Our customers run hospitals, cold stores and data rooms that must keep working when the mains fails.
We need an enclosed diesel generator set that stands outdoors beside the building and takes over its load.

1. Volume: 150 a year.
2. Output: 450 kVA at power factor 0.8; 400/230 V, three phases and neutral, 50 Hz.
3. The engine is bought. It runs at 1,500 rpm and has an SAE 1 housing and an SAE 14 flywheel. The alternator is to be our own make.
4. Size: at most 4.8 m long, 1.75 m wide and 2.9 m high when running, over everything that sticks out.
5. Mass: at most 5.5 t without liquids. One crane with a spreader beam lifts the set from above, filled.
6. Fuel on board for 6 hours at three-quarter load.
7. Noise: at most 80 dB(A) at 7 m.
8. Weather: -15 to 40 °C; rain protection to IP23.
9. It starts by itself when the site's changeover switch closes a contact. To stay ready it has one 230 V, 10 A feed.
10. The site's cables come up from below at one end: two single cores of 185 mm² a pole, with M12 lugs, and an earth.
11. Fuel, oil filters, belts and batteries are reached from the ground, without lifting gear. Whatever is opened for service holds itself open in a 12 m/s wind.
12. Anyone can stop it from outside while it is shut. With it open, nobody can touch moving parts.
13. Leaked oil and coolant and spilt fuel stay on board, up to 100 L.

We have a general metalworking shop with cutting, forming, welding, machining, coating and coil winding. Foundries, press shops, moulders, forges, extruders and the usual catalogue suppliers are within reach.

**Design reasoning**

## What an outage asks of the set

450 kVA at 400 V is 650 A; at power factor 0.8 it is 360 kW. At 50 Hz and 1,500 rpm the alternator has four poles. With losses, fan and battery charging the set takes 395 kW from its engine. One of 390 kW would fall 5 kW short; one of 435 kW has a tenth in reserve and gives 9,550 × 435 / 1,500 = 2,770 N·m.

The crane case uses the brief's limit: 5.5 t plus 0.6 t of liquids is 60 kN, or 30 kN on each of two eyes.

## Four choices that set the layout

| Choice | Taken | Rejected, and why |
|---|---|---|
| Fuel | Flat tank between the base rails | Upright tank beside the engine: 6 h × 70 L/h = 420 L. In the 278 mm between engine feet and wall lining, 1.4 m high, it is 1.08 m long and blocks a 0.9 m door |
| Hot air | Upward, through a plenum at the front | Straight out of the front end: 1,010 mm shorter, but the fan faces the listener and the silencer loses its room |
| Lifting | One frame across the middle | Four lugs on the base: slings run up past the doors and need spreading both ways |
| Rotor | One bearing; the crankshaft carries the other end | Two bearings and a separate coupling: longer, with two machines to align |

## Moving the air quietly

Engine and charge air give off an estimated 230 kW. About 6 m³/s carries that away with a rise near 33 K. Air enters through ten rear grilles of 78 holes, 35 × 20 mm, which is 0.55 m² and 11 m/s. Hoods behind the grilles turn it upward and shed rain. An 890 mm fan pushes it through charge cooler and radiator into the plenum, and it leaves through 0.92 m² in the roof.

The walls carry 50 mm of foam. On the plenum's front and side walls the lining is ceramic fibre board behind perforated steel: the silencer reaches 350 °C and its ends come within about 95 mm, where foam might catch fire. The 1.2 m silencer grows 1,200 × 12e-6 × 330 = 4.8 mm, so one foot is fixed and the other slides in 24 mm slots on 12 mm bushes.

## Fuel underneath, weight on six feet

The tank is 3.09 × 0.99 × 0.194 m inside, or 595 L. Seven baffles tie lid to floor, at most 420 mm apart. At a 20 kPa leak test the 3 mm sheet sees 0.02 × 420² / (2 × 3²) = 196 MPa. The end plates stand 90 mm above the lid and make it a spill tray.

Engine and alternator, about 2.4 t, stand on six rubber mounts, at 3.9 kN each on average; they are rated at 6 kN, and the heaviest load is to be worked out. The engine feet are of 15 mm plate. When transport doubles the load, their lower screw holes see 2 × 173 × (10 / 15)² = 154 MPa; plate of 10 mm would see 346 MPa, past yield. The base stands on six rubber feet rated at 12 kN; I estimate 10.4 kN on the heaviest.

## Lifting by the middle

The eyes stand 1,000 mm apart in a notch between the roofs, below the roof line. The beam is an 8 mm channel, 242 × 140 mm: 30 kN × 242 mm / 80,700 mm³ = 90 MPa. Each post has two M16 screws, at 15 kN / 157 mm² = 96 MPa in a level lift, into doublers on the base gussets.

The frame must stand over the centre of mass. The shaft line hangs 1,468 mm below the eye holes, so each 25 mm of error tilts the set 1 degree. By my estimate of the foot loads it lies about 60 mm ahead of the frame, so that the set hangs a good 2 degrees low in front, to be checked at the first lift. The pull then passes the soles 60 × 1,928 / 1,468 = 79 mm ahead of their middle. Even alone, the front screw would take 30 × 200 / 156 = 38 kN, or 245 MPa, against 640 for grade 8.8. The eyes are 20 mm plates set lengthwise, so the pull must be vertical.

## One shaft across two machines

Three 1.5 mm spring steel discs join hub to flywheel. Three thin discs have a ninth of the bending stiffness of one 4.5 mm plate. At the engine's full torque each of the hub's eight M16 screws has 2,770 / 0.09 / 8 = 3.8 kN to hold by friction, of about 10 kN that it can. A cast adaptor centres the frame on the engine housing, which keeps the air gap, 2 mm at the middle of each pole, the same all round. The rear bearing's outer ring can slide 3 mm each way, because the crankshaft locates the rotor.

## 650 A to the site's lugs

Copper bars of 40 × 10 mm carry 1.6 A/mm², and 2.5 beside a 13.5 mm hole. An 800 A breaker sits above the site's bars. The cables pass through aluminium gland plates, so that no steel closes round a single core.

## Ready in the cold, safe when open

A 1.5 kW coolant heater takes 6.5 A and the battery charger up to 1 A. With the mains 10% high that is (6.5 + 1) × 1.1 = 8.3 A, which fits the 10 A feed; with a 2 kW heater it would be about 10.7 A. Fan and belts sit behind slots 8 mm wide. Four side doors have stays, and the stop button is on an outside post.

## Pieces and processes at 150 a year

| Pieces | Material | Process, and what it asks |
|---|---|---|
| Rails, tank, posts, beam, lifting eyes | S235, 3 to 20 mm | Laser, brake, weld; snipes at bends |
| Walls, doors, roofs, guards | DC01, 2 mm | Laser, brake, powder; open corners |
| Linings | Foam, ceramic fibre board | Sawn slabs; plain blocks, some notched or drilled |
| Alternator barrel | S235 tube | Welded, stress relieved, then bored and faced in one holding |
| Adaptor, end bracket | Cast iron | Cored castings; 2° draft, 4 mm of stock |
| Alternator fan | Aluminium A356 | Cast, bored, balanced |
| Cores | Electrical steel, 0.5 mm | Stamped: 900 sheets a stator, 135,000 a year, repay a die |
| Shaft, hub | C45 | Turned; shaft seats ground |
| Coupling discs | Spring steel | Laser cut |
| Power bars | Copper | Sawn, bent where needed, drilled, tinned |
| Exhaust; its bellows | S235; stainless 316L | Sawn or rolled and welded; formed |

Bought: engine, radiator, charge cooler, fan, belts, breaker, controller, batteries, mounts, hinges, latches, seals and hoses.

## Order of assembly

1. Weld and test the tank, weld the base round it, coat it, fit feet and mounts.
2. Shrink the wound stator into the barrel, thread in the rotor, close the ends.
3. Bolt alternator to engine and lower both onto the mounts.
4. Fit guards, cooling pack, exhaust pipe, cabinet and cables.
5. Add lifting frame, walls, silencer, doors, roofs, end panels and, last, the rain cap.

## Check against the brief

| Need | Verdict |
|---|---|
| 150 a year | Only the laminations need a press die; the shop's hours for three sets a week are to be worked out |
| 450 kVA | Met on paper: 360 + 23 lost + 10 for the fan + 2 for battery charging = 395 kW of 435. The alternator's heating at 650 A isn't worked out yet; load test to come |
| SAE faces, own alternator | Met: 511.2 and 466.7 mm pilots, 0.1 mm clearance |
| Size | Met: 4,329 × 1,548 mm of 4,800 × 1,750 over screw heads, hinges and stop button; 2,604 mm of 2,900 with the rain flap open |
| Mass | Met: 4.7 t of 5.5 by a sum of the pieces; weigh the first |
| Lift | Beam (90 MPa of 235) and screws (245 of 640) hold by sum; the bending of the posts' 12 mm soles is to be worked out, and a proof lift to be done |
| 6 h of fuel | Met: 496 L above the suction mouth is 7 h at an estimated 70 L/h; with 5% left for expansion, 6 h holds up to 77 L/h |
| 80 dB(A) | To be tested; I expect about 75 |
| Weather, IP23 | To be tested |
| Self-start, 10 A | Start contact met. Feed met, with 7.5 A at 230 V and 8.3 A with the mains 10% high; the feed's breaker and a start at -15 °C are to be tested |
| Site cables | Entry met: gland window centred 215 mm from the rear end. Lugs and earth met: 13.5 mm holes in the load bars, M12 earth studs on the base. To be tried: the cables bend 224 mm sideways within 367 mm of height up to the cabinet |
| Service reach | Met through the side doors for fuel, filters and batteries, fitted at 950 mm or lower; belts after two screws a side, but threading a new fan belt past the blades is to be tried |
| Held open in wind | Met on four side doors: 12 m/s puts about 130 N on 1.27 m² and 400 N on the stay, which buckles at 1,600 N; missed on the control door and the fascia behind it, which have no stays; both need one, the door's at full swing |
| Stop, touch | Met: outside button; 8 mm slots, 30 mm or more from the fan, where ISO 13857 asks for 20 |
| Leaks | Partly missed: the tray holds about 270 L, but heater, hand oil pump and radiator ends overhang it, and the tank has a single skin. Drip pans must drain these into the tray, the tank needs a second skin, which adds mass, and the plenum's rain drains need a catch for coolant blown from the core |

Other weak spots:

- The fan's share and the losses are estimates, which the engine's reserve has to cover. At its full 435 kW it would give off 230 × 435 / 395 = 253 kW and warm the air by 36 K instead of 33; the alternator's losses add 3 K. Whether the radiator copes with that at 40 °C is to be tested, and the torsional vibration of the shaft line to be worked out from the engine's data.
- Intake air at 11 m/s costs fan pressure; whether 6 m³/s still flows must be worked out from the fan's curve.
- Coolant is filled through the roof, and the silencer is reached only behind screwed panels. Nobody must climb to a hot pressure cap: a filling point and gauge within reach of the ground are to be worked out.

The stays of control door and fascia, the drip pans, the plenum's coolant catch, the tank's second skin and the coolant's filling point and gauge must be worked out before release; the model that follows still lacks them.

design.py (build123d, millimetres) builds the pieces and their assembly, and ends with product, the parts list, where each made piece names the folder of its shop programs. Its other words: bodies: what moves as one, the first standing still; joins: how the copies of a body hold; joints: a tree, each at 0 in the pose drawn; stops: copies that meet at the end of a range; couples: gears, screws, belts and cables; order: each copy with the way it comes from, and how far; show: about six seconds of the product at work; yearly: how many are made in a year; spec: the ratings, loads, sizes and flows of such a product; drives: what moves each axis; harnesses: wires and cables with their ends, holds and runs, cut to length. Part 1 of 9:

FILE: design.py
"""Enclosed diesel generator set, 450 kVA, 400 V, 50 Hz.

x runs from the rear (intake) end to the front (plenum) end; the near side is -y.
"""
from collections import defaultdict
from functools import cache
from itertools import pairwise
from math import acos, atan2, ceil, cos, degrees, dist, radians, sin, sqrt, tan

from build123d import *


# ---------------------------------------------------------------- main sizes
LENGTH, WIDTH = 4320, 1500
HALF = WIDTH / 2
FOOT_H, BASE_H, WALL_H, ROOF_H = 130, 290, 1940, 40
DECK = FOOT_H + BASE_H
EAVE = DECK + WALL_H
TOP = EAVE + ROOF_H
CLEAR = {4: 4.5, 5: 5.5, 6: 6.6, 8: 9, 10: 11, 12: 13.5, 16: 18}  # clearance hole for each thread
COARSE = {4: 0.7, 5: 0.8, 6: 1, 8: 1.25, 10: 1.5, 12: 1.75, 16: 2}
NUT_HOLE = {6: 9, 8: 11}  # holes for rivet nuts
STANDOFF_D = {4: 7.1, 6: 8.7}
CHAMFER, DRAFT, STOCK = 1, 2, 4  # on turned edges; on castings, with their machining stock

# ---------------------------------------------------------------- base (z from its underside)
BASE_X = (300, 3520)
RAIL_T, RAIL_WEB, RAIL_TOE, RAIL_LIP = 5, 500, 610, 45
END_PLATE_T, GUSSET_T, GUSSET_SNIPE = 5, 10, 20
RAIL_X = (BASE_X[0] + END_PLATE_T, BASE_X[1] - END_PLATE_T)
TOW_HOLE_D, TOW_HOLE = 35, (665, 195)
SLING_HOLE_D, SLING_HOLE = 60, (650, 185)
GUSSET_X = (1150, 1785, 2890)
FOOT_X, FOOT_Y, FOOT_D, FOOT_TOP_D, FOOT_STUD = (880, 2015, 3150), 555, 180, 125, 40
FOOT_PAD_L, FOOT_PAD_H, FOOT_PAD_T, FOOT_PAD_R, WELD_LAND = 170, 140, 10, 15, 6
EARTH_X, EARTH_Y, EARTH_STUD_L, EARTH_COLLAR = (BASE_X[0] + 55, BASE_X[1] - 55), 532, 30, (26, 4)
TANK_X, TANK_H, TANK_T = (390, 3490), 200, 3  # 595 L of room
TANK_BAFFLE_X = (810, 1230, 1620, 2010, 2400, 2760, 3120)
BAFFLE_PORT, SURGE_HOLE_D, SURGE_HOLE_Y, PLUG_SLOT, PLUG_SLOT_X, PLUG_SLOT_Y = 80, 120, (150, 340), (8, 40), 14, (90, 195, 300, 405)
DRAIN_Z, DRAIN_D, DRAIN_L, DRAIN_THREAD = 28, 27, 60, 20
DRAIN_AT = ((0, DRAIN_Z), (-300, TANK_H + 14))  # of the tank, and of the spill tray above it
FINE_PITCH, FILLER_PITCH, SOCKET_DEPTH, THREAD_RELIEF = 1.5, 2, 20, 4
FILLER_AT, FILLER_D, FILLER_THREAD, FILLER_H = (1300, -420), 70, 60, 220
SENDER_AT, SENDER_THREAD, SENDER_BOSS_D, SENDER_BOSS_H, SENDER_H = (1300, 420), 40, 70, 15, 34
DIP_TUBE_AT, FUEL_TUBE_D, FUEL_TUBE_WALL = ((2480, 440), (2320, 440)), 12, 1.5  # suction and return, a baffle between them
DIP_TUBE_Z = 35  # 16 above the drain's lower edge: 49 L of water can be let off before the engine draws any
VENT_AT, VENT_H, VENT_BEND, VENT_DROP, TUBE_BOSS, TUBE_BOSS_BORE = (1190, -440), 260, 40, 40, (40, 25), 12.1
BEARER_W, BEARER_H, BEARER_T = 140, 80, 5
MOUNT_Y, MOUNT_H, MOUNT_PITCH, MOUNT_FLANGE_T = 370, 70, 140, 5

# ---------------------------------------------------------------- canopy walls (z from the deck, y inward from the skin)
SHEET, THIN, RELIEF = 2, 1.5, 5
FLANGE, BOLT_LINE, RETURN = 44, 27, 50
REBATE, LIP = 48, 25  # the step that a door shuts on
LINING_T, LINING_EDGE, LINING_CORNER = 50, 35, 10
REAR_W, DOOR_W, POST_W, NARROW_W = 760, 900, 250, 500
POST_X = REAR_W + DOOR_W + POST_W / 2
DOOR_X = (REAR_W, POST_X + POST_W / 2)
NARROW_X = DOOR_X[1] + DOOR_W
PLENUM_X = NARROW_X + NARROW_W
PLENUM_W = LENGTH - PLENUM_X
BOLT_Y = HALF - BOLT_LINE
SILL_H, DOOR_H = 110, 1425
HEADER_Z = SILL_H + DOOR_H
HEADER_H = WALL_H - HEADER_Z
DOOR_MID = SILL_H + DOOR_H / 2
NOTCH_DEPTH, NOTCH_BOLT_Z = 50, WALL_H - 24
JAMB_BOLT_Z = (55, 1670, NOTCH_BOLT_Z)
SEAM_BOLT_Z = (190, 710, 1230, 1750)
REAR_FLOOR_BOLT_X, PLENUM_FLOOR_BOLT_X = (100,), (3800, 4220)  # wall and floor
FLOOR_RAIL_BOLT_X = (350, 3420)  # floor, wall and rail
RAIL_BOLT_X = (660, 880, 1540, 2030, 2690, 2960, 3210)  # wall and rail
ROOF_BOLT_X = (120, 640, 880, 1540, 2030, 2690, 3060, 3430, 4200)
CROSS_BOLT_Y = (-280, 280)  # floor to skirt and bulkhead
POST_T, POST_H = 4, WALL_H - NOTCH_DEPTH - SHEET
POST_RIB, POST_RIB_X = (6, 80), 70  # two in each post
SOLE_T, SOLE_DEPTH, SOLE_BOLTS = 12, 100, ((-35, 30), (35, 30))  # the screws stand 7 from the ribbed post's centroid
DOUBLER_L, DOUBLER_T = 100, 20
BEAM_H, BEAM_T, BEAM_BEND = 140, 8, 12
EYE_Y, EYE_L, EYE_H, EYE_T, EYE_HOLE, EYE_ROOT, EYE_PLAY = 500, 180, 85, 20, 40, 100, 0.4
REAR_ROOF_X = (0, POST_X - POST_W / 2)
FRONT_ROOF_X, PLENUM_ROOF_X = (POST_X + POST_W / 2, PLENUM_X), (PLENUM_X, LENGTH)  # one roof of two sheets, butt welded and ground flush
ROOF_BEND, ROOF_RELIEF, CORNER_GAP = 3, 6, 0.5
ROOF_SEAT, ROOF_TAPE = 1.5, (18, 2.5)  # the roofs stand on the heads of their rivet nuts, which set the tape's squeeze
BOW_X, BOW_W = (830, 2610, PLENUM_X + 20), 60
OUTLET_X, OUTLET_HOLE, OUTLET_PITCH, OUTLET_COUNT = 3830, (75, 45), (80, 50), (11, 26)
OUTLET, OUTLET_LAP = (890, 1310), 18
ROOF_CAP_AT, ACCESS_CAP_D = (3190, 200), 130
FLOOR_GLAND_AT, FLOOR_GLAND = (215, 395), (290, 160)  # next to the tank, under the cabinet

# ---------------------------------------------------------------- canopy ends (x inward from the skin)
END_HALF, SEAM = HALF - RETURN, 1
SKIRT_H, END_PANEL_H = 250, 845
END_PANEL_Z = (SKIRT_H, SKIRT_H + END_PANEL_H)
END_SCREW_Y, END_SCREW_Z = 685, (50, END_PANEL_H / 2, END_PANEL_H - 50)
END_ROW_Y, END_ROW_Z = (-645, 0, 645), 13
SKIRT_STUD_Z = (60, 190)
STRIP_Y, END_INSIDE = (668, 745), 662
END_RAIL_H, END_RAIL_DEPTH = 64, 30
GRILLE_HOLE, GRILLE_PITCH, GRILLE_COUNT, GRILLE_GAP = (35, 20), (40, 25), (13, 6), 45
GRILLE_W, GRILLE_H = ((n - 1) * pitch + hole for n, pitch, hole in zip(GRILLE_COUNT, GRILLE_PITCH, GRILLE_HOLE))
GRILLE_Z = ((94, 352, 610), (150, 460))  # lower edges, on the lower and on the upper panel
RIVET_D, CHEEK_RIVET_Y, CHEEK_RIVET_Z = 5, 566, (50, 175)
HOOD_RIVET_Y, HOOD_RIVET_Z = (-475, 0, 475), -19
HOOD_HALF, HOOD_ROOT, HOOD_DEPTH, HOOD_TOP, HOOD_LINING_T = 548, -4, 150, 190, 20

# ---------------------------------------------------------------- doors (x from the hinge seam, z from mid height)
DOOR_GAP, DOOR_DEPTH, DOOR_RETURN, DOOR_ANGLE_H = 3, 42, 22, 18
SEAL_EDGE, SEAL_W, SEAL_SQUEEZE = 8, 14, 2
HINGE_Z, HINGE_H, HINGE_T, HINGE_LEAVES, HINGE_BOW = 592, 80, 8, (32, 68), 3
KNUCKLE_D, KNUCKLE_H, HINGE_PIN_D = 15, 50, 6
HINGE_STUD_X, HINGE_STUD_Z, STUD_L = (-19, 45), 25, 12
LATCH_IN, LATCH_NOSE, LATCH_HEEL, LATCH_BACK, LATCH_PROUD = 97, (68, 48), (-54, 69), -70, 5
DISH_D, DISH_DEPTH, SPINDLE_D, SPINDLE_SQUARE = 94, 24, 14, 10
LATCH_STUDS = ((-40, -48), (-40, 48), (52, -32), (52, 32))
CAM_Y, CAM_T, CAM_L, CAM_W, CAM_RAMP, CAM_RAMP_ANGLE, CAM_RAMP_X = REBATE + POST_T, 6, 87, 36, 3.5, 8, 64
STAY_L, STAY_W, STAY_T, STAY_RIVET_D, STAY_PIVOT = 450, 30, 4, 8, (225, 66)  # it lies on a ledge of the sill
STAY_TOOTH_X, STAY_TOOTH, STAY_MOUTH, STAY_SLOT = 300, (14, 8), 17, (28, 8)  # its T-slot takes a tooth of the door
CONTROL_X, CONTROL_W, CONTROL_H, CONTROL_MID, CONTROL_HINGE_Z = 130, 580, 1350, 1005, 520  # far side; its opening is larger than the cabinet
WINDOW, WINDOW_Z, WINDOW_LAP, PANE_T, TAPE_T = (280, 220), 335, 15, 4, 1
STOP_Z, STOP_TRAVEL, STOP_DEPTH = 1080, 5, 45  # far post

# ---------------------------------------------------------------- engine (from the middle of the flywheel housing's face)
SET_X, AXIS_Z = 1550, 880
SOLE_Z = DECK + MOUNT_H - AXIS_Z
SAE1_PILOT, SAE1_CIRCLE, SAE1_OUTSIDE = 511.2, 530.2, 554  # SAE J617 housing 1
SAE14_RECESS, SAE14_CIRCLE, SAE14_DEPTH = 466.7, 438.15, 25.4  # SAE J620 flywheel 14
HOUSING_L, BLOCK_X, HEAD_Z, HEAD_HALF, CRANKCASE_HALF, JOURNAL_D = 150, (200, 1230), (420, 560), 165, 215, 108
CYLINDER_X = tuple(295 + 168 * k for k in range(6))
ENGINE_FOOT_X, ENGINE_FOOT_W, ENGINE_FOOT_T, ENGINE_RIB_T, PAD_Y, ENGINE_TOE = (80, 1070), 140, 15, 8, 290, 420
ENGINE_RIB_X = ENGINE_FOOT_W / 2 - 1.5 * ENGINE_RIB_T
ENGINE_FOOT_BOLTS = ((-30, -145), (30, -145), (-30, -85), (30, -85))
ALT_FOOT_X = -595
BEARER_X = tuple(SET_X + x for x in (ALT_FOOT_X, *ENGINE_FOOT_X))
TURBO_AT, COMPRESSOR_X, TURBINE_X, AIR_INLET_X, AIR_D = (-370, 430), 650, 800, 540, 100
CHARGE_Y, CHARGE_PORT_Z, CHARGE_Z, CHARGE_D, CHARGE_WALL, CHARGE_BEND = 560, 490, 840, 88.9, 3.2, 180
CHARGE_STAY, CHARGE_STAY_Y, CHARGE_STAY_Z, CHARGE_STAY_BOLT_Y, HUMP_GAP, HUMP = (80, 20), (182, 530), 585, (202, 247), 80, (32, 12)
EXHAUST_X, EXHAUST_PORT_Z = 1000, 600
WATER_AT, WATER_PORT_Z, WATER_D, HOSE_WALL, HOSE_LAP, HOSE_GAP = (1200, -260), (0, 600), 57, 5, 40, 10
OIL_FILTER_AT, FUEL_FILTER_AT, FILTER_Z = ((480, -290), (600, -290), (720, -290)), ((760, 285), (880, 285)), 70  # fuel: fine filter, separator
OIL_FILTER, FUEL_FILTER, FILTER_THREAD = (108, 260), (95, 200), 24
STARTER_AT, STARTER_CIRCLE, STARTER_FLANGE_T = (305, 60), 146, 15
PINION_AT, PINION_D, PINION_X, STARTER_PILOT, RING_GEAR_X = (263, 50), 49, (128, 148), 80, (105, 125)  # module 3.5, 12 teeth in 141: centres 267.7; drawn at rest
ECU_AT, ECU_Y, ECU_PITCH = (900, 300), 170, (280, 120)
CLEANER_X, CLEANER_D, CLEANER_SHELF_Z, CLEANER_BRACKET_T = (-230, 230), 320, 245, 5
CLEANER_PAD_BOLTS, CLEANER_BOLTS = ((40, 110), (120, 110), (40, 170), (120, 170)), ((35, -410), (125, -410), (35, -340), (125, -340))
FAN_Z, FAN_D, FAN_X, FAN_CIRCLE, FAN_PILOT, FAN_WEB_T, FAN_NOSE_D = 400, 890, 1490, 80, 50, 5, 110
FAN_BRACKET_BOLTS = ((-90, -60), (90, -60), (-90, 60), (90, 60))
CRANK_PULLEY_D, FAN_PULLEY_D, CHARGER_PULLEY_D = 180, 200, 70
FAN_BELT_X, CHARGER_BELT_X, BELT_T = (1357, 1393), (1320, 1348), 5
CHARGER_AT, CHARGER_D, CHARGER_BOLTS = (300, 220), 144, ((1190, 125), (1190, 315))
TENSIONERS = {"fan": (FAN_BELT_X, (-140, 160), 100), "charging": (CHARGER_BELT_X, (90, 195), 20)}  # belt, pivot and the arm's angle, on the slack side
TENSIONER_SWING = 25  # each way from there; both springs turn toward larger angles, and take up 1.3 of belt a degree
TENSIONER_X, TENSIONER_ARM, TENSIONER_BOSS_D, IDLER_D = (-70, -30), 90, 60, 74  # x from the middle of the belt
PEG_D, PEG_L, PEG_RADIUS = 8, 6, 21  # takes the torque of a tensioner's spring
FRONT_COVER_D, FAN_FLANGE, SHIELD_X, SHIELD_BOLTS = 336, (220, 160), 1253, ((-185, 90), (185, 90), (-140, 510), (140, 510))
HEAT_GUARD_X, HEAT_GUARD_Y, HEAT_GUARD_Z, HEAT_GUARD_BOLTS = (735, 1150), (-505, -465), (300, 780), ((800, 430), (905, 430), (1000, 530))
MANIFOLD_Y, MANIFOLD_SHIELD_X, MANIFOLD_SHIELD_Y, MANIFOLD_SHIELD_Z, MANIFOLD_SHIELD_BOLT_X = -235, (243, 590), (-292, -192), (410, 540), (300, 530)
FUEL_TAIL_OFFSET, FUEL_TAIL_Z, HEATER_TAILS, SUMP_TAIL = (-40, -60), 20, ((930, -270, -40), (840, -270, 30)), (640, -250, -385)  # the tips
TAIL_L, HEATER_HOSE_D, OIL_HOSE_D, SMALL_HOSE_WALL, SMALL_HOSE_LAP, SMALL_HOSE_BEND, SMALL_CLIP_W = 75, 16, 12, 4, 25, 120, 9

# ---------------------------------------------------------------- alternator (same origin)
BARREL_X, BARREL_D, BARREL_BORE, FRAME_FACING = (-996, -256), 660, 635, 2  # seats and end faces are cut after welding
RING_D, RING_T, RING_CIRCLE, RING_BOLTS, CAST_FLANGE_T, SPIGOT_L, SPIGOT_PLAY = 730, 18, 696, 8, 16, 5, 0.1
CORE_X, STATOR_D, STATOR_BORE, AIR_GAP = (-820, -370), 640, 390, 2
YOKE_D, LANDS, LAND_W, STATOR_PIN = 590, 12, 44, (20, 30)  # 0.031 m2 of air ducts lie between the lands; two pins take 45 kN m
BAFFLE_X, BAFFLE_EYE, BAFFLE_CONE, BAFFLE_DEPTH, BAFFLE_BEND, BAFFLE_PLAY, BAFFLE_RIVET_Z = -226, 400, (270, 302), (37, 80), 4, 0.4, 66
SLOTS, SLOT_W, SLOT_DEPTH, SLOT_MOUTH, SLOT_NECK, END_WINDING = 48, 13, 40, 4, 2, 100
POLE_W, SHOE_W, SHOE_Z, FIELD_COIL_T, FIELD_COIL_Z, COIL_CORNER = 130, 220, 150, 38, 105, 5
SHOE_CENTRE = 11  # of each shoe's arc, from the axis: the gap doubles toward the tips
DAMPER_BARS, DAMPER_PITCH, DAMPER_CIRCLE, DAMPER_D, DAMPER_PLATE_T = 5, 9, 360, 10, 6  # bars in each pole, degrees between them
WEDGE_L, WEDGE_PITCH = 70, 220
SHRINK, HOT_SHRINK = 0.06, 0.09  # interference of the pressed and shrunk seats; of the two stator cores and the aluminium hubs
LEAD_IN, UNDERCUT = (3, 0.8), (4, 0.4)  # length and depth, at the start and at the shoulder of a seat
HUB_SEAT_D, FAN_SEAT_D, COLLAR_D, CORE_SEAT_D, EXCITER_SEAT_D, RECTIFIER_SEAT_D = 100, 110, 130, 120, 85, 80
DISCS, DISC_T, DISC_BORE, HUB_CIRCLE, HUB_D, HUB_NECK_D, HUB_FLANGE_T, CLAMP_RING_T = 3, 1.5, 124, 180, 216, 156, 28, 6
HUB_X, SHAFT_END = (-85, SAE14_DEPTH - DISCS * DISC_T), 18
BLOWER_X, BLOWER_D, BLOWER_HUB_D, BLOWER_BLADES, BLADE_RADII = (-220, -150), 580, 150, 13, (185, 282)
OUTLET_WINDOW_X, OUTLET_WINDOW_Z, ADAPTOR_D, ADAPTOR_NECK_D = (-224, -104), (20, 230), 646, 504
HAND_HOLE_X, HAND_HOLE, HAND_HOLE_R, CUP_BAND_D, CUP_GLAND_X, BOX_GLAND_Z = -1074, (76, 150), 12, 390, -1090, 390  # the way to diodes and varistor; the field leads' glands
OUTLET_SCREEN, DIODE_SCREEN = (ADAPTOR_D, 130, 56, 52, (46, 2)), (CUP_BAND_D, 92, 36, 31, (15, 3.2))  # seat, width, angles of edge and screws, count and degrees of slots
SCREEN_EDGE = 10
EXCITER_X, EXCITER_D, EXCITER_YOKE_D, EXCITER_ROTOR_D, EXCITER_GAP = (-1020, -960), 380, 330, 240, 1
EXCITER_POLES, EXCITER_POLE_W, EXCITER_COIL_T, EXCITER_COIL_Z = 8, 50, 13, (126, 156)
SEED_MAGNET, SEED_MAGNET_Z, SEED_MAGNET_PLAY = (20, 44, 3), 140, 0.2  # in the top pole: about 20 V at the terminals start the regulator
EXCITER_SLOTS, EXCITER_SLOT_W, EXCITER_SLOT_DEPTH, EXCITER_END = 24, 10, 24, 25
RECTIFIER_X, RECTIFIER_D, DIODE_Y, DIODE_PITCH = (-1067, -1055), 190, 70, 80  # module 20: 93 x 20, holes at 80
DIODE_H, DIODE_TERMINAL_Z, ROTOR_LEAD_CIRCLE, ROTOR_LEAD_HOLE = 24, (-24, -8, 8, 24), 124, 14  # terminals: three phases and one pole
VARISTOR, VARISTOR_Z, VARISTOR_PITCH = (16, 36, 32), 74, 50
BEARING_X, BEARING_BORE, BEARING_D, BEARING_LANDS = (-1165, -1130), 70, 150, (95.6, 96.2)  # 6314
BEARING_FLOAT, PRELOAD_SOLID, PRELOAD_FREE = 3, 2, 10  # the crankshaft locates the rotor; the outer ring slides each way: 1.6 for the lengths, 0.4 for end float, 1 for heat
PRELOAD_H = PRELOAD_SOLID + BEARING_FLOAT
BEARING_BOSS_D, CAP_CIRCLE, CAP_T, CAP_SPIGOT = 200, 175, 10, 4
GREASE_ROOM_D, GREASE_ROOM, NIPPLE_AT = 133, 8, (0, 55)
CIRCLIP_LAND, CIRCLIP_PLAY = 8, 0.15
CIRCLIPS = {  # shaft, groove, thickness, the face that it holds and the way from there
    "Circlip": (BEARING_BORE, 67, 2.5, BEARING_X[0], -1), "Rectifier circlip": (RECTIFIER_SEAT_D, 76.5, 2.5, RECTIFIER_X[0], -1),
    "Blower circlip": (FAN_SEAT_D, 106, 2.5, BLOWER_X[1], 1)}
KEYS = {  # DIN 6885: length, width and height; middle; the floor of the keyway, from the axis
    "Hub key": ((80, 28, 16), -35, HUB_SEAT_D / 2 - 10), "Blower key": ((50, 16, 10), -185, FAN_SEAT_D / 2 - 6), "Rectifier key": ((20, 8, 7), -1056, RECTIFIER_SEAT_D / 2 - 4)}
INLET_RADII, INLET_SCREEN_CIRCLE, CUP_INLET_RADII, CUP_SCREEN_CIRCLE = (218, 293), 620, (120, 162), 340
CAST_WALL, BRACKET_RIBS, SCREEN_THREAD = 12, 6, 12
SADDLE_PITCH, SADDLE_T, ALT_SOLE, ALT_SOLE_T = 200, 12, (260, 220), 12
LUG_LEAN, SOLE_EARTH_AT = 45, (0, 80)
BOX_X, BOX_HALF, BOX_Z, BOX_H = (-920, -460), 230, 345, 310
BOX_SADDLE_X, BOX_SADDLE_T, BOX_BOLT_Y, BOX_BOLT_DEPTH, LID_SCREW_X = (-780, -500), 20, 200, 20, (-820, -540)
LEAD_HOLE_X, LEAD_HOLE, LEAD_HOLE_R, LEAD_DUCT, LEAD_DUCT_T = -866, (70, 260), 12, (86, 280), 3
LINK_X, LINK_Z, LINK_SCREW_PITCH = (-740, -670), (425, 565), 50  # tip and back; middles of the two legs
TERMINAL_BOARD, BOARD_SCREW_Y, CLEAT_W, CLEAT_T = (25, 440, 90), 200, 50, 6
REGULATOR_AT, REGULATOR, REGULATOR_PITCH, REGULATOR_STANDOFF = (-530, 0), (100, 150, 2), (86, 136), 12
TRIMMER_AT, TRIMMER_COVER, TRIMMER_SCREW_Y, BARRIER_T, BARRIER_HOLE, BOX_LOOM_D = (-545, -50), (150, 190), 82, 3, 11, 7.3

# ---------------------------------------------------------------- cooling pack (from the fan's axis at the bulkhead)
PACK_X, PACK_Z = PLENUM_X + SHEET, AXIS_Z + FAN_Z
CORE_HALF, PACK_HALF, HEADER_TANK_H = 500, 615, 100
RADIATOR_X, COOLER_X, SHROUD_X, GUARD_X, BELT_GUARD_X, STUB_L = (-100, 0), (-182, -107), -262, -337, -517, 70
UPRIGHT_W, UPRIGHT_T, UPRIGHT_FLANGE, UPRIGHT_TOP, UPRIGHT_SOLE_T = 200, 3, 55, 600, 8
UPRIGHT_SOLE_BOLTS = ((-160, 560), (-40, 560))
PACK_BOLT_X, PACK_BOLT_Z, BULKHEAD_BOLT_Y, BULKHEAD_BOLT_Z = (-145, -50), (-350, 350), 648, (-450, 450)
SHROUD_BOLT_Y, SHROUD_BOLT_Z, FAN_RING_D, FAN_RING_W = 520, (-400, 300), 914, 60
GUARD_SLOT, GUARD_SLOT_L, GUARD_PITCH, GUARD_WEB, GUARD_EDGE = 8, 72, 11, 5, 14
GUARD_HALF, GUARD_BOLT, GUARD_BOLTS_ALONG, GUARD_RIM_BLANK, GUARD_FOLD = 466, 482, 380, 130, 16
GUARD_WINDOW_HALF, GUARD_WINDOW_Z = 400, (-425, 125)  # the fan draws straight from the belt guard
BELT_GUARD_HALF, GUARD_FLOOR_Z, GUARD_TOP_Z, GUARD_LIP, GUARD_LIP_BOLT = 415, -460, 140, 35, 20
GUARD_TOP_BOLT, GUARD_FLOOR_BOLT = (80, GUARD_TOP_Z + GUARD_LIP_BOLT), (330, -442)  # on the fan guard's back
GUARD_TROUGH, GUARD_GAP = 200, 8  # the gap lets the engine move on its mounts
BEAD_D, BEAD_IN = 2, 8

# ---------------------------------------------------------------- exhaust
PIPE_D, PIPE_WALL, ELBOW_R, BELLOWS_L, LAGGING_D = 139.7, 2, 190, 200, 240
PIPE_FLANGE_D, PIPE_FLANGE_T, PIPE_CIRCLE = 240, 12, 200  # DN125 PN6
GASKET_BORE, GASKET_T = 141, 2  # EN 1514-1, full face
BELLOWS_D, BELLOWS_RING = (166, 136), (176, 4)
JACKET_SKIRT_D, JACKET_SKIRT_Z, JACKET_PLAY = 290, (-30, 50), 2
SILENCER_X, SILENCER_Z, SILENCER_D, SILENCER_HALF, SILENCER_END_T = 3700, 2060, 450, 600, 3
PIPE_JOINT_X, PIPE_INSIDE, TAIL_Y, TAIL_TOP = 3400, 150, 400, TOP + 36
PARTITION_Y, TRANSFER_Z, TRANSFER_D, TRANSFER_L = 170, 110, 114.3, 260
PERFORATION_D, PERFORATIONS, PERFORATION_Z = 12, 12, range(70, 240, 32)  # holes in a ring, and the rings
TUBE_PLAY = 0.3
SHELF_X, SHELF_Z, SHELF_DEPTH, SHELF_T = (3550, 4260), 1800, 140, 4
SILENCER_BOLT_X, SILENCER_BOLT_Y = 100, 655
SILENCER_GROWTH, SLIDE_SLOT, SLIDE_BUSH_D, SLIDE_COLLAR, SLIDE_PLAY = 5, (13, 24), 12, (24, 3), 0.4  # it grows so much at 350 C; its far foot slides
LINER_X, LINER_Y, LINER_H, LINER_FOOT, LINER_LIP, LINER_BOLT_X = (3360, SHELF_X[1]), SHEET + LINING_T + SEAM, 524, 60, 14, 4230
LINER_HOLE, LINER_PITCH, LINER_COUNT, LINER_FIELD_X = (75, 45), (95, 65), (6, 7), 3675
LOWER_LINER_COUNT, FRONT_LINER_COUNT = (8, 18), (12, 10)  # even counts, so that the screws stand between the holes
SPLITTER_X, SPLITTER, SLAB_PLAY = (4010, 4145), (44, WIDTH - 2 * (LINER_Y + THIN), 520), 0.5
FLAP_PIVOT = (-88, 6)

# ---------------------------------------------------------------- cabinet (from the middle of its rear lower edge) and services
CABINET_AT, CABINET_W, CABINET_DEPTH, CABINET_H, CABINET_LIP, CABINET_END_T = (CONTROL_X + CONTROL_W / 2, 405, 800), 500, 250, 1250, 30, 3
PEDESTAL_X, PEDESTAL_Y, PEDESTAL_T, PEDESTAL_BOLTS = (-15, 245), (125, 250), 4, ((20, 145), (210, 145), (20, 220), (210, 220))
TONGUE_W = 36
CABINET_GLAND_AT, CABINET_GLAND, GLAND_PLATE_T, GLAND_LAP = (0, 80), (340, 108), 3, 26  # two rows of four M40 glands under the poles, and one for earth
PLATE_Y, PLATE_T, PLATE_HALF, PLATE_Z, PLATE_EDGE = 40, 3, 215, ((215, 700), (930, 1230)), 20
DEVICE_Y = PLATE_Y + PLATE_T
COVER_Z, COVER_SCREW_X, COVER_SCREW_EDGE = ((0, 849), (851, CABINET_H - 3)), 234, 60
PARTITION_Z, GROMMET_HOLE, GROMMET_LIP = 845, 25, 3
FASCIA_EDGE, FASCIA_AXIS, FASCIA_KNUCKLE_D, FASCIA_TIE_AT, FASCIA_STUD_AT = -214, (-218, 255), 6, (-155, 915), (-165, 1010)
LOCK_X, LOCK_D, LOCK_L, LOCK_CAM = 190, 22, 18, (50, 20, 3)  # quarter-turn lock, 22 mm hole
POLE_X, BAR_W, BAR_T, BAR_Y, BAR_HOLES = (-105, -35, 35, 105), 40, 10, DEVICE_Y + 30, (20, 60)
BREAKER_Z, BREAKER, BREAKER_PAD, BREAKER_BOLTS = 400, (280, 103, 276), 40, ((-70, -86), (70, -86), (-70, 86), (70, 86))
OPERATOR_D, ESCUTCHEON = 60, 150
LOAD_BAR_END, SUPPORT_Z, SUPPORT_HALF, SUPPORT_H, SUPPORT_THREAD = 140, (240, 660), 165, 30, 17
LINE_BAR_Y, LINE_BAR_Z, BAR_BEND = (105, 175), (700, 780), 20  # tip and front of the hook; middles of its two legs
BAR_FUSE = (22, 36, 60)
MAIN_CABLE_D, MAIN_LUG, EARTH_CABLE_D = 25, (35, 5, 66, 24), 15.1  # lug M12 for 185 mm2: palm, its thickness, length, barrel
CT_Z, CT, CT_BOLT, CT_TERMINAL_X = 590, (66, 80, 40), (27, 28), 8
EARTH_BAR_X, EARTH_BAR_Y, EARTH_BAR_Z, EARTH_BAR_W = (-232, 170), (20, 25), 40, 30  # on the back wall, 45 from the nearest lug
EARTH_BAR_BOLT_X, EARTH_STUD_X = (-220, 70), (-186, -150, 150)  # studs, outside the cables' drop: neutral link, site, base
CABLE_WINDOW, TRANSIT, TRANSIT_T, TRANSIT_FRAME_T, TRANSIT_PITCH, TRANSIT_SLIT = (270, 76), (320, 120), 8, 5, (148, 98), 1
FIELD_GLAND = 16
GLANDS = {FIELD_GLAND: (20, 6.7), 20: (24, 8.5), 25: (29, EARTH_CABLE_D), 32: (36, 23)}  # thread x 1.5: flats, what it closes on
GLAND_THREAD, GLAND_NUT_T, GLAND_PLAY = 10, 5, 0.3
LOOM_GLAND_AT, HEATER_GLAND_AT, MAINS_GLAND_AT, EARTH_GLAND_AT = (223, 100), (223, 56), (-223, 56), (36, 40)
DIN_X, DIN_Z, DIN_HALF, DIN_BOLT_X = 20, 1080, 190, 175  # EN 60715 hat rail 35 x 7.5
SENSING_X, MCB_X, MAINS_CHARGER_X, RELAY_X, TERMINALS_X = -138, (-102, 6, 24), -48, (42, 60, 78), 148
MODULE, TERMINAL_WAYS, TERMINAL_PITCH, ENTRY_Y = 17.8, 20, 6, 18
DUCT_W, DUCT_DEPTH, DUCT_WALL, DUCT_SLOT, DUCT_PITCH, DUCT_X, DUCT_OFFSET, DUCT_L = 40, 80, 1.5, 10, 18, -210, 100, (306, 414)  # lengths: lower, upper
CONTROLLER_Z, CONTROLLER, CONTROLLER_CUTOUT, CONTROLLER_STUDS = DECK + CONTROL_MID + WINDOW_Z - CABINET_AT[2], (250, 190), (210, 160), (232, 120)
BATTERY_AT, BATTERY, BATTERY_ROD_X, BATTERY_ROD_L, CLAMP_BAR_T = (2335, 572), (353, 175, 190), 372, 230, 6
ISOLATOR_AT, ISOLATOR_Z, ISOLATOR_PITCH = (2775, 570), 260, 56
HEATER_AT, PUMP_AT, SERVICE_PITCH, SERVICE_FOOT_T = (2480, -600), (2130, -600), 60, 3
HEATER_PORT_Z, PUMP_PORT_Z = (75, 215), (30, 195)  # inlet, outlet
SPOUT_X, SPOUT_Z, SPOUT_HOSE_END = 65, 145, -40  # the pump's hose passes the rail's flange and ends behind its lip, over a can

# ---------------------------------------------------------------- what holds the wiring
BRIDGE_SPAN, BRIDGE_W, BRIDGE_H, BRIDGE_TAB, BRIDGE_TAB_X = 32, 12, 14, (18, 22), 29
CONDUIT_D, CLIP_T, CLIP_W, CLIP_REACH = GLANDS[32][1], 2.5, 16, 24
LOOM_Z, LOOM_CLIP_X, DROP_CLIP_AT = 170, (1000, 690, 240), (56, 80)  # along the engine
FUSE_BOX_AT, FUSE_BOX_PITCH, FUSE_BOX_H, FUSE_STUD_X, LOOM_EARTH_AT, ENGINE_EARTH_AT = (463, 320), 120, 30, (-32, 0, 32), (310, 300), (255, -110)
ECU_SOCKETS, ECU_WAYS, ECU_SOCKET_Y = ((-60, -30), (0, -30), (60, -30)), (6, 12, 12), 60  # supply and CAN, sensors, injectors
ENGINE_SOCKETS, ENGINE_SOCKET_Y = ((900, 480), (960, 480)), 275  # sensors, injectors
LOOM_Y, LOOM_TIE_X, POST_TIE_Z = 525, (1450, 1150, 850), (150, 520, 890)  # along the far rail and up its post
BEARER_TIE_Y, HEATER_TIES = (250, -250), ((1150, -600), (1500, -600), (1850, -600), (2230, -655))
CABINET_TIE_Z, CONTROL_RISER_Y, BOX_TIE_X = (440, 800), 76, (-690, -780)
GROMMETS = {  # in the cabinet's partition: side, y, what passes; the site's stays shut until the installer pierces it
    "Loom grommet": (1, LOOM_GLAND_AT[1], 13), "Heater grommet": (1, HEATER_GLAND_AT[1], 8.5), "Control grommet": (-1, CONTROL_RISER_Y, 15), "Site grommet": (-1, 38, 0)}
GROMMET_X, GROMMET_RUN = 228, PARTITION_Z - SHEET / 2 - CABINET_TIE_Z[1]  # straight above the last tie
EARTH_BOSS_AT, EARTH_BOSS, EARTH_BOSS_PITCH = (825, 640), (100, 40, 20), 50  # on the far rail
BOX_BOND_AT, SADDLE_BOND_Z, LID_STUD_AT, COVER_STUD_AT = (-580, 480), 290, (-510, 90), (190, 200)


# ================================================================ features
# Sketches across X are drawn in (y, z), across Y in (x, z), across Z in (x, y).
ADD, CUT = Mode.ADD, Mode.SUBTRACT
X, Y, Z = Vector(1, 0, 0), Vector(0, 1, 0), Vector(0, 0, 1)
WAY = {"X": X, "Y": Y, "Z": Z}


def both(half, middle=0):
    return (middle - half, middle + half)


def mid(span):
    return sum(span) / 2


def inset(span, by):
    return (span[0] + by, span[1] - by)


def with_mirror(span):
    return [(-span[1], -span[0]), span]


def grid(us, vs):
    return [(u, v) for u in us for v in vs]


def corners(pitch, middle=(0, 0)):
    return grid(both(pitch[0] / 2, middle[0]), both(pitch[1] / 2, middle[1]))


def row(count, pitch, middle=0):
    return [middle + (k - (count - 1) / 2) * pitch for k in range(count)]


def polar(radius, angle, middle=(0, 0)):
    return (middle[0] + radius * cos(radians(angle)), middle[1] + radius * sin(radians(angle)))


def bolt_circle(count, circle, middle=(0, 0)):
    """Points astride the centre line."""
    return [polar(circle / 2, (k + 0.5) * 360 / count, middle) for k in range(count)]


def within(values, start, size):
    """Those of the values that fall on a piece, measured from its start."""
    return [v - start for v in values if start < v < start + size]


def across(axis, at):
    return {"X": Plane.YZ.offset(at), "Y": Plane.XZ.offset(-at), "Z": Plane.XY.offset(at)}[axis]


def outline(plane, points):
    """A polygon; a third number rounds that corner."""
    with BuildSketch(plane) as sketch:
        Polygon(*[p[:2] for p in points], align=None)
        for u, v, radius in (p for p in points if len(p) == 3):
            fillet(sketch.vertices().sort_by_distance((u, v, 0))[0], radius)
    return sketch.sketch


def pull(sketch, axis, span, mode=ADD):
    extrude(sketch, amount=span[1] - span[0], dir=WAY[axis], mode=mode)


def prism(axis, span, points, mode=ADD):
    pull(outline(across(axis, span[0]), points), axis, span, mode)


def pads(axis, span, size, centres=((0, 0),), radius=0, mode=ADD):
    with BuildSketch(across(axis, span[0])) as sketch:
        with Locations(*centres):
            RectangleRounded(*size, radius) if radius else Rectangle(*size)
    pull(sketch.sketch, axis, span, mode)


def windows(axis, span, size, centres=((0, 0),), radius=0):
    pads(axis, span, size, centres, radius, CUT)


def perforate(axis, span, size, centres):
    """A punched field of rectangular holes: the sheet there is replaced by one face with all the holes in it."""
    plane, (us, vs) = across(axis, span[0]), zip(*centres)
    field, middle = (max(us) - min(us) + size[0] + 2, max(vs) - min(vs) + size[1] + 2), (mid((min(us), max(us))), mid((min(vs), max(vs))))
    windows(axis, span, field, [middle])
    pull(plane * Face(Pos(*middle) * Wire.make_rect(*field), [Pos(*centre) * Wire.make_rect(*size) for centre in centres]), axis, span)


def slot_columns(span):
    """Length and middles of the guard slots that lie end to end across the span."""
    room = span[1] - span[0] + GUARD_WEB
    count = ceil(room / (GUARD_SLOT_L + GUARD_WEB))
    return room // count - GUARD_WEB, row(count, room // count, mid(span))


def guard_slots(axis, span, us, vs):
    """Fills a field with finger-safe slots, which lie along its first coordinate."""
    length, columns = slot_columns(us)
    perforate(axis, span, (length, GUARD_SLOT), grid(columns, row(int(vs[1] - vs[0] - GUARD_SLOT) // GUARD_PITCH + 1, GUARD_PITCH, mid(vs))))


def block(x, y, z, mode=ADD):
    pads("Z", z, (abs(x[1] - x[0]), abs(y[1] - y[0])), [(mid(x), mid(y))], mode=mode)


def bosses(axis, span, d, centres=((0, 0),), bore=0, mode=ADD):
    with BuildSketch(across(axis, span[0])) as sketch:
        with Locations(*centres):
            Circle(d / 2)
            if bore:
                Circle(bore / 2, mode=CUT)
    pull(sketch.sketch, axis, span, mode)


def holes(axis, span, d, centres=((0, 0),)):
    bosses(axis, span, d, centres, mode=CUT)


def hexagon(span, flats, mode=ADD):
    with BuildSketch(across("Z", span[0])) as sketch:
        RegularPolygon(flats / 2, 6, major_radius=False)
    pull(sketch.sketch, "Z", span, mode)


def bolt_heads(axis, face, height, centres):
    """Of a bought unit; a negative height stands on the low side of the face."""
    with BuildSketch(across(axis, face)) as sketch:
        with Locations(*centres):
            RegularPolygon(abs(height), 6, major_radius=False)
    pull(sketch.sketch, axis, (face, face + height))


def turned(axis, profile, centre=(0, 0), mode=ADD):
    """Revolves a profile of (along, radius) points."""
    section = across(axis, 0)
    origin = section.from_local_coords(centre)
    revolve(outline(Plane(origin, WAY[axis], WAY[axis].cross(section.x_dir)), profile), Axis(origin, WAY[axis]), mode=mode)


def lathe_piece(axis, profile):
    with BuildPart() as part:
        turned(axis, profile)
    return part.part


def lean(height):
    """How far a cast wall of that height leans."""
    return abs(height) * tan(radians(DRAFT))


def about_x(feature, angles, mode=ADD):
    add([Rot(X=angle) * feature for angle in angles], mode=mode)


def evenly(count, start=0):
    return [start + k * 360 / count for k in range(count)]


def folded(path, t=SHEET, radius=None, flip=False):
    """The section of folded sheet. The path is the face that is outside at the first bend (inside, with flip); the inner radius is t unless given."""
    radius, points = radius or t, [Vector(*p) for p in path]
    legs = [(b - a).normalized() for a, b in zip(points, points[1:])]
    turns = [a.cross(b).Z for a, b in zip(legs, legs[1:])]
    side = 1 if (turns[0] > 0) != flip else -1
    normals = [Z.cross(leg) * side for leg in legs]
    shifts = [normals[0], *((a + b) / (1 + a.dot(b)) for a, b in zip(normals, normals[1:])), normals[-1]]
    outer = [(), *((radius + t * (turn * side > 0),) for turn in turns), ()]
    inner = [(), *((radius + t * (turn * side < 0),) for turn in turns), ()]
    face = [(p.X, p.Y, *r) for p, r in zip(points, outer)]
    back = [(p.X + t * s.X, p.Y + t * s.Y, *r) for p, s, r in zip(points, shifts, inner)]
    return face + back[::-1]


def fold(axis, span, path, t=SHEET, radius=None, flip=False):
    prism(axis, span, folded(path, t, radius, flip))


def channel(span, web, tip, lip=0):
    """The path of a U whose web lies along the first coordinate, with lips turned in."""
    path = [(span[0], tip), (span[0], web), (span[1], web), (span[1], tip)]
    return [(span[0] + lip, tip), *path, (span[1] - lip, tip)] if lip else path


def symmetric(half):
    return half + [(-u, *rest) for u, *rest in half[::-1]]


def swapped(path):
    return [(v, u) for u, v in path]


def bent_tube(points, radius, d, bore=0, mode=ADD):
    with BuildLine() as path:
        FilletPolyline(*points, radius=radius)
    with BuildSketch(Plane(points[0], z_dir=Vector(points[1]) - Vector(points[0]))) as section:
        Circle(d / 2)
        if bore:
            Circle(bore / 2, mode=CUT)
    sweep(section.sketch, path.wire(), mode=mode)


def other_hand(piece):
    with BuildPart() as part:
        add(piece)
        mirror(about=Plane.XZ, mode=Mode.REPLACE)
    return part.part


def tube(d, wall, length):
    with BuildPart() as part:
        bosses("Z", (0, length), d, bore=d - 2 * wall)
    return part.part


def slab(x, y, z):
    with BuildPart() as part:
        block(x, y, z)
    return part.part


# ================================================================ standard parts
HEXAGONS = {4: (7, 2.8, 3.2), 5: (8, 3.5, 4.7), 6: (10, 4, 5.2), 8: (13, 5.3, 6.8), 10: (16, 6.4, 8.4), 12: (18, 7.5, 10.8), 16: (24, 10, 14.8)}  # flats, head, nut
WASHERS = {6: (6.4, 12, 1.6), 8: (8.4, 16, 1.6), 16: (17, 30, 3)}
CONICAL_T, WAVE_T = 3, 0.5


def make_screw(d, length):
    flats, head, _ = HEXAGONS[d]
    with BuildPart() as part:
        hexagon((0, head), flats)
        bosses("Z", (-length, 0), d)
    return part.part


def make_panel_screw():
    with BuildPart() as part:  # ISO 7380 M8 x 20
        turned("Z", [(-20, 0), (-20, 4), (0, 4), (0, 7), (0.7, 7), (3.2, 5.4, 4), (4.4, 2.8), (4.4, 0)])
        hexagon((1.8, 4.4), 5, CUT)
    return part.part


def make_nut(d):
    flats, _, height = HEXAGONS[d]
    with BuildPart() as part:
        hexagon((0, height), flats)
        holes("Z", (0, height), d)
    return part.part


def make_washer(d):
    bore, outside, t = WASHERS[d]
    return tube(outside, (outside - bore) / 2, t)


def make_wave_washer():
    bore, outside, _ = WASHERS[8]
    return tube(outside, (outside - bore) / 2, WAVE_T)  # DIN 137 for M8, pressed flat


def make_conical_washer():
    return tube(29, 8, CONICAL_T)  # DIN 6796 for M12, pressed flat


def make_rivet_nut(d):
    """As set: the small head flush at z = 0, the bulge behind the sheet."""
    with BuildPart() as part:
        bosses("Z", (-d - 4, 0), NUT_HOLE[d], bore=d)
        bosses("Z", (-SHEET - 2, -SHEET), NUT_HOLE[d] + 3, bore=d)
    return part.part


def make_roof_nut():
    with BuildPart() as part:
        add(make_rivet_nut(8))
        bosses("Z", (0, ROOF_SEAT), NUT_HOLE[8] + 4, bore=8)
    return part.part


def make_rivet(d, grip):
    head = [(0.6 * d, 0), (0.6 * d, 0.6 * d, d / 2), (0, 0.87 * d), (0, d / 2)]
    return lathe_piece("Z", head + [(-grip - z, *r) for z, *r in head[::-1]])


def make_rod(d, span):
    with BuildPart() as part:
        bosses("Z", span, d)
    return part.part


def make_standoff(d, length):
    return tube(STANDOFF_D[d], (STANDOFF_D[d] - d) / 2, length)


def deutsch_socket(axis, mouth, ways, centres=((0, 0),)):
    """The mouth for a Deutsch DT plug, down to the tips of its pins."""
    windows(axis, (mouth - 2, mouth), (7 + 2.25 * ways, 16.5), centres)


# ================================================================ base and tank
def rail(fixings):
    """A channel open to +y. fixings: (hole, x, y) of what stands on its top flange."""
    top, bottom = (BASE_H - RAIL_T, BASE_H), (0, RAIL_T)
    with BuildPart() as part:
        fold("X", RAIL_X, [(HALF, BASE_H - RAIL_LIP), (HALF, BASE_H), (RAIL_WEB, BASE_H), (RAIL_WEB, 0), (RAIL_TOE, 0)], RAIL_T)
        holes("Z", bottom, CLEAR[16], grid(FOOT_X, [FOOT_Y]))
        holes("Z", top, CLEAR[8], grid(RAIL_BOLT_X + FLOOR_RAIL_BOLT_X, [BOLT_Y]))
        holes("Z", top, CLEAR[16], [(POST_X + x, HALF - y) for x, y in SOLE_BOLTS])
        holes("Z", top, CLEAR[12], [(PACK_X + x, y) for x, y in UPRIGHT_SOLE_BOLTS])
        for d, x, y in fixings:
            holes("Z", top, d, [(x, abs(y))])
    return part.part

def make_near_rail():
    feet = [(CLEAR[8], x, at[1]) for at in (HEATER_AT, PUMP_AT) for x in both(SERVICE_PITCH / 2, at[0])]
    return other_hand(rail([*feet, (OIL_HOSE_D + 2 * SMALL_HOSE_WALL + 1, PUMP_AT[0] + SPOUT_X, PUMP_AT[1])]))


def make_far_rail():
    return rail([(CLEAR[10], CABINET_AT[0] + x, CABINET_AT[1] + y) for x, y in PEDESTAL_BOLTS]
                + [(CLEAR[8], x, BATTERY_AT[1]) for x in both(BATTERY_ROD_X, BATTERY_AT[0])]
                + [(CLEAR[8], x, ISOLATOR_AT[1]) for x in both(SERVICE_PITCH / 2, ISOLATOR_AT[0])])


RAIL_FLANK = [(RAIL_TOE, 0), (HALF, BASE_H - RAIL_LIP), (HALF, BASE_H, 2 * RAIL_T)]


def make_rear_end_plate():
    with BuildPart() as part:
        prism("X", both(END_PLATE_T / 2), [(RAIL_WEB, 0, 2 * RAIL_T), *RAIL_FLANK, (RAIL_WEB, BASE_H, 2 * RAIL_T)])
        holes("X", both(END_PLATE_T / 2), TOW_HOLE_D, [TOW_HOLE])
    return part.part


def make_front_end_plate():
    with BuildPart() as part:
        prism("X", (0, END_PLATE_T), [(0, 0), *RAIL_FLANK, (0, BASE_H)])
        holes("X", (0, END_PLATE_T), TOW_HOLE_D, [TOW_HOLE])
        mirror(about=Plane.XZ)
    return part.part


def make_gusset():
    web, lip, top = RAIL_WEB + RAIL_T, HALF - RAIL_T, BASE_H - RAIL_T
    with BuildPart() as part:
        prism("X", both(GUSSET_T / 2), [(web + GUSSET_SNIPE, RAIL_T), (RAIL_TOE - RAIL_T, RAIL_T), (lip, BASE_H - RAIL_LIP), (lip, top, 2 * RAIL_T),
                                        (web, top, 2 * RAIL_T), (web, RAIL_T + GUSSET_SNIPE)])
        holes("X", both(GUSSET_T / 2), SLING_HOLE_D, [SLING_HOLE])
    return part.part


def foot_pad_blank():
    web = RAIL_WEB + RAIL_T
    with BuildPart() as part:
        fold("X", both(FOOT_PAD_L / 2), [(web, FOOT_PAD_H), (web, RAIL_T), (RAIL_TOE - WELD_LAND, RAIL_T)], FOOT_PAD_T, FOOT_PAD_R)
    return part.part


def make_foot_pad():
    """An angle, welded all round in the rail's corner: it carries a foot's load from the flange into the web."""
    with BuildPart() as part:
        add(foot_pad_blank())
        holes("Z", (RAIL_T, RAIL_T + FOOT_PAD_T), CLEAR[16], [(0, FOOT_Y)])
    return part.part


def make_site_earth_stud():
    """The site's earth lug lies on its bare collar."""
    with BuildPart() as part:
        bosses("Z", (0, EARTH_COLLAR[1]), EARTH_COLLAR[0])
        bosses("Z", (0, EARTH_STUD_L), 12)
    return part.part


EARTH_BOSS_TAPS = grid(both(EARTH_BOSS_PITCH / 2), [0])


def earth_boss_blank():
    return slab(both(EARTH_BOSS[0] / 2), both(EARTH_BOSS[1] / 2), (0, EARTH_BOSS[2]))


def make_earth_boss():
    """Welded to the far rail and left bare: the earth cables of alternator and cabinet meet on it."""
    with BuildPart() as part:
        add(earth_boss_blank())
        holes("Z", (0, EARTH_BOSS[2]), 12, EARTH_BOSS_TAPS)
    return part.part


MOUNT_BOLT_Y = [y for side in both(MOUNT_Y) for y in both(MOUNT_PITCH / 2, side)]


def make_bearer():
    with BuildPart() as part:
        fold("Y", both(RAIL_WEB), channel(both(BEARER_W / 2), 0, -BEARER_H), BEARER_T)
        holes("Z", (-BEARER_T, 0), CLEAR[12], grid([0], MOUNT_BOLT_Y))
    return part.part


TANK_INSIDE = inset(TANK_X, TANK_T)


def make_tank_tub():
    with BuildPart() as part:
        fold("X", TANK_INSIDE, channel(both(RAIL_WEB), 0, TANK_H - TANK_T), TANK_T)
    return part.part


def make_tank_lid():
    sheet = (TANK_H - TANK_T, TANK_H)
    with BuildPart() as part:
        block(TANK_INSIDE, both(RAIL_WEB), sheet)
        holes("Z", sheet, FILLER_THREAD - 8, [FILLER_AT])
        holes("Z", sheet, SENDER_THREAD + 2, [SENDER_AT])
        holes("Z", sheet, FUEL_TUBE_D + 1, [*DIP_TUBE_AT, VENT_AT])
        windows("Z", sheet, PLUG_SLOT, swapped(symmetric(grid(PLUG_SLOT_Y, [x + PLUG_SLOT_X for x in TANK_BAFFLE_X]))), TANK_T)  # filled by the slot welds to the baffles
    return part.part


def make_tank_front():
    """It stands above the lid, which makes the lid a spill tray."""
    return slab((0, TANK_T), both(RAIL_WEB), (0, BASE_H))


def make_tank_rear():
    with BuildPart() as part:
        add(make_tank_front())
        holes("X", (0, TANK_T), DRAIN_THREAD - 2, DRAIN_AT)
    return part.part


def make_tank_baffle():
    """The lid is slot welded to its flange."""
    half, height = RAIL_WEB - TANK_T, TANK_H - 2 * TANK_T
    with BuildPart() as part:
        fold("Y", both(half), [(0, 0), (0, height), (LIP, height)], TANK_T)
        holes("X", (0, TANK_T), BAFFLE_PORT, grid((-half, 0, half), [0]))  # fuel passes below
        windows("X", (0, LIP), (BAFFLE_PORT, BAFFLE_PORT), grid((-half, 0, half), [height]), 10)  # air above
        holes("X", (0, TANK_T), SURGE_HOLE_D, symmetric(grid(SURGE_HOLE_Y, [height / 2])))
    return part.part


def socket_outside(d, length):
    """From the top, where it is chamfered, to the foot that is welded on."""
    return [(length, d / 2 - CHAMFER), (length - CHAMFER, d / 2), (0, d / 2)]


def socket_mouth(d, length, core):
    """The countersink of a hole or thread of size d, down to its core."""
    return [(length, d / 2 + CHAMFER / 2), (length - (d + CHAMFER - core) / 2, core / 2)]


def socket(d, length, thread, pitch, depth):
    core = thread - pitch
    turned("Z", [*socket_outside(d, length), (0, core / 2), *socket_mouth(thread, length, core)[::-1]])
    holes("Z", (length - depth, length), thread)


def make_drain_socket():
    with BuildPart() as part:
        socket(DRAIN_D, DRAIN_L, DRAIN_THREAD, FINE_PITCH, SOCKET_DEPTH)
    return part.part


FILLER_RELIEF = (FILLER_H - SOCKET_DEPTH - THREAD_RELIEF, FILLER_H - SOCKET_DEPTH)


def make_filler_neck():
    with BuildPart() as part:
        socket(FILLER_D, FILLER_H, FILLER_THREAD, FILLER_PITCH, SOCKET_DEPTH)
        holes("Z", FILLER_RELIEF, FILLER_THREAD + CHAMFER)
    return part.part


def make_sender_boss():
    with BuildPart() as part:
        socket(SENDER_BOSS_D, SENDER_BOSS_H, SENDER_THREAD, FINE_PITCH, SENDER_BOSS_H)
    return part.part


def make_tube_boss():
    return lathe_piece("Z", [*socket_outside(*TUBE_BOSS), (0, TUBE_BOSS_BORE / 2), (TUBE_BOSS[1], TUBE_BOSS_BORE / 2)])


def make_dip_tube():
    return tube(FUEL_TUBE_D, FUEL_TUBE_WALL, BASE_H)


def make_vent_pipe():
    with BuildPart() as part:
        with BuildLine(Plane.XZ) as gooseneck:
            Line((0, 0), (0, VENT_H))
            CenterArc((-VENT_BEND, VENT_H), VENT_BEND, 0, 180)
            Line((-2 * VENT_BEND, VENT_H), (-2 * VENT_BEND, VENT_H - VENT_DROP))
        with BuildSketch():
            Circle(FUEL_TUBE_D / 2)
            Circle(FUEL_TUBE_D / 2 - FUEL_TUBE_WALL, mode=CUT)
        sweep(path=gooseneck.wire())
    return part.part


def make_drain_plug():
    with BuildPart() as part:
        hexagon((0, 12), DRAIN_D)
        bosses("Z", (-14, 0), DRAIN_THREAD)
    return part.part
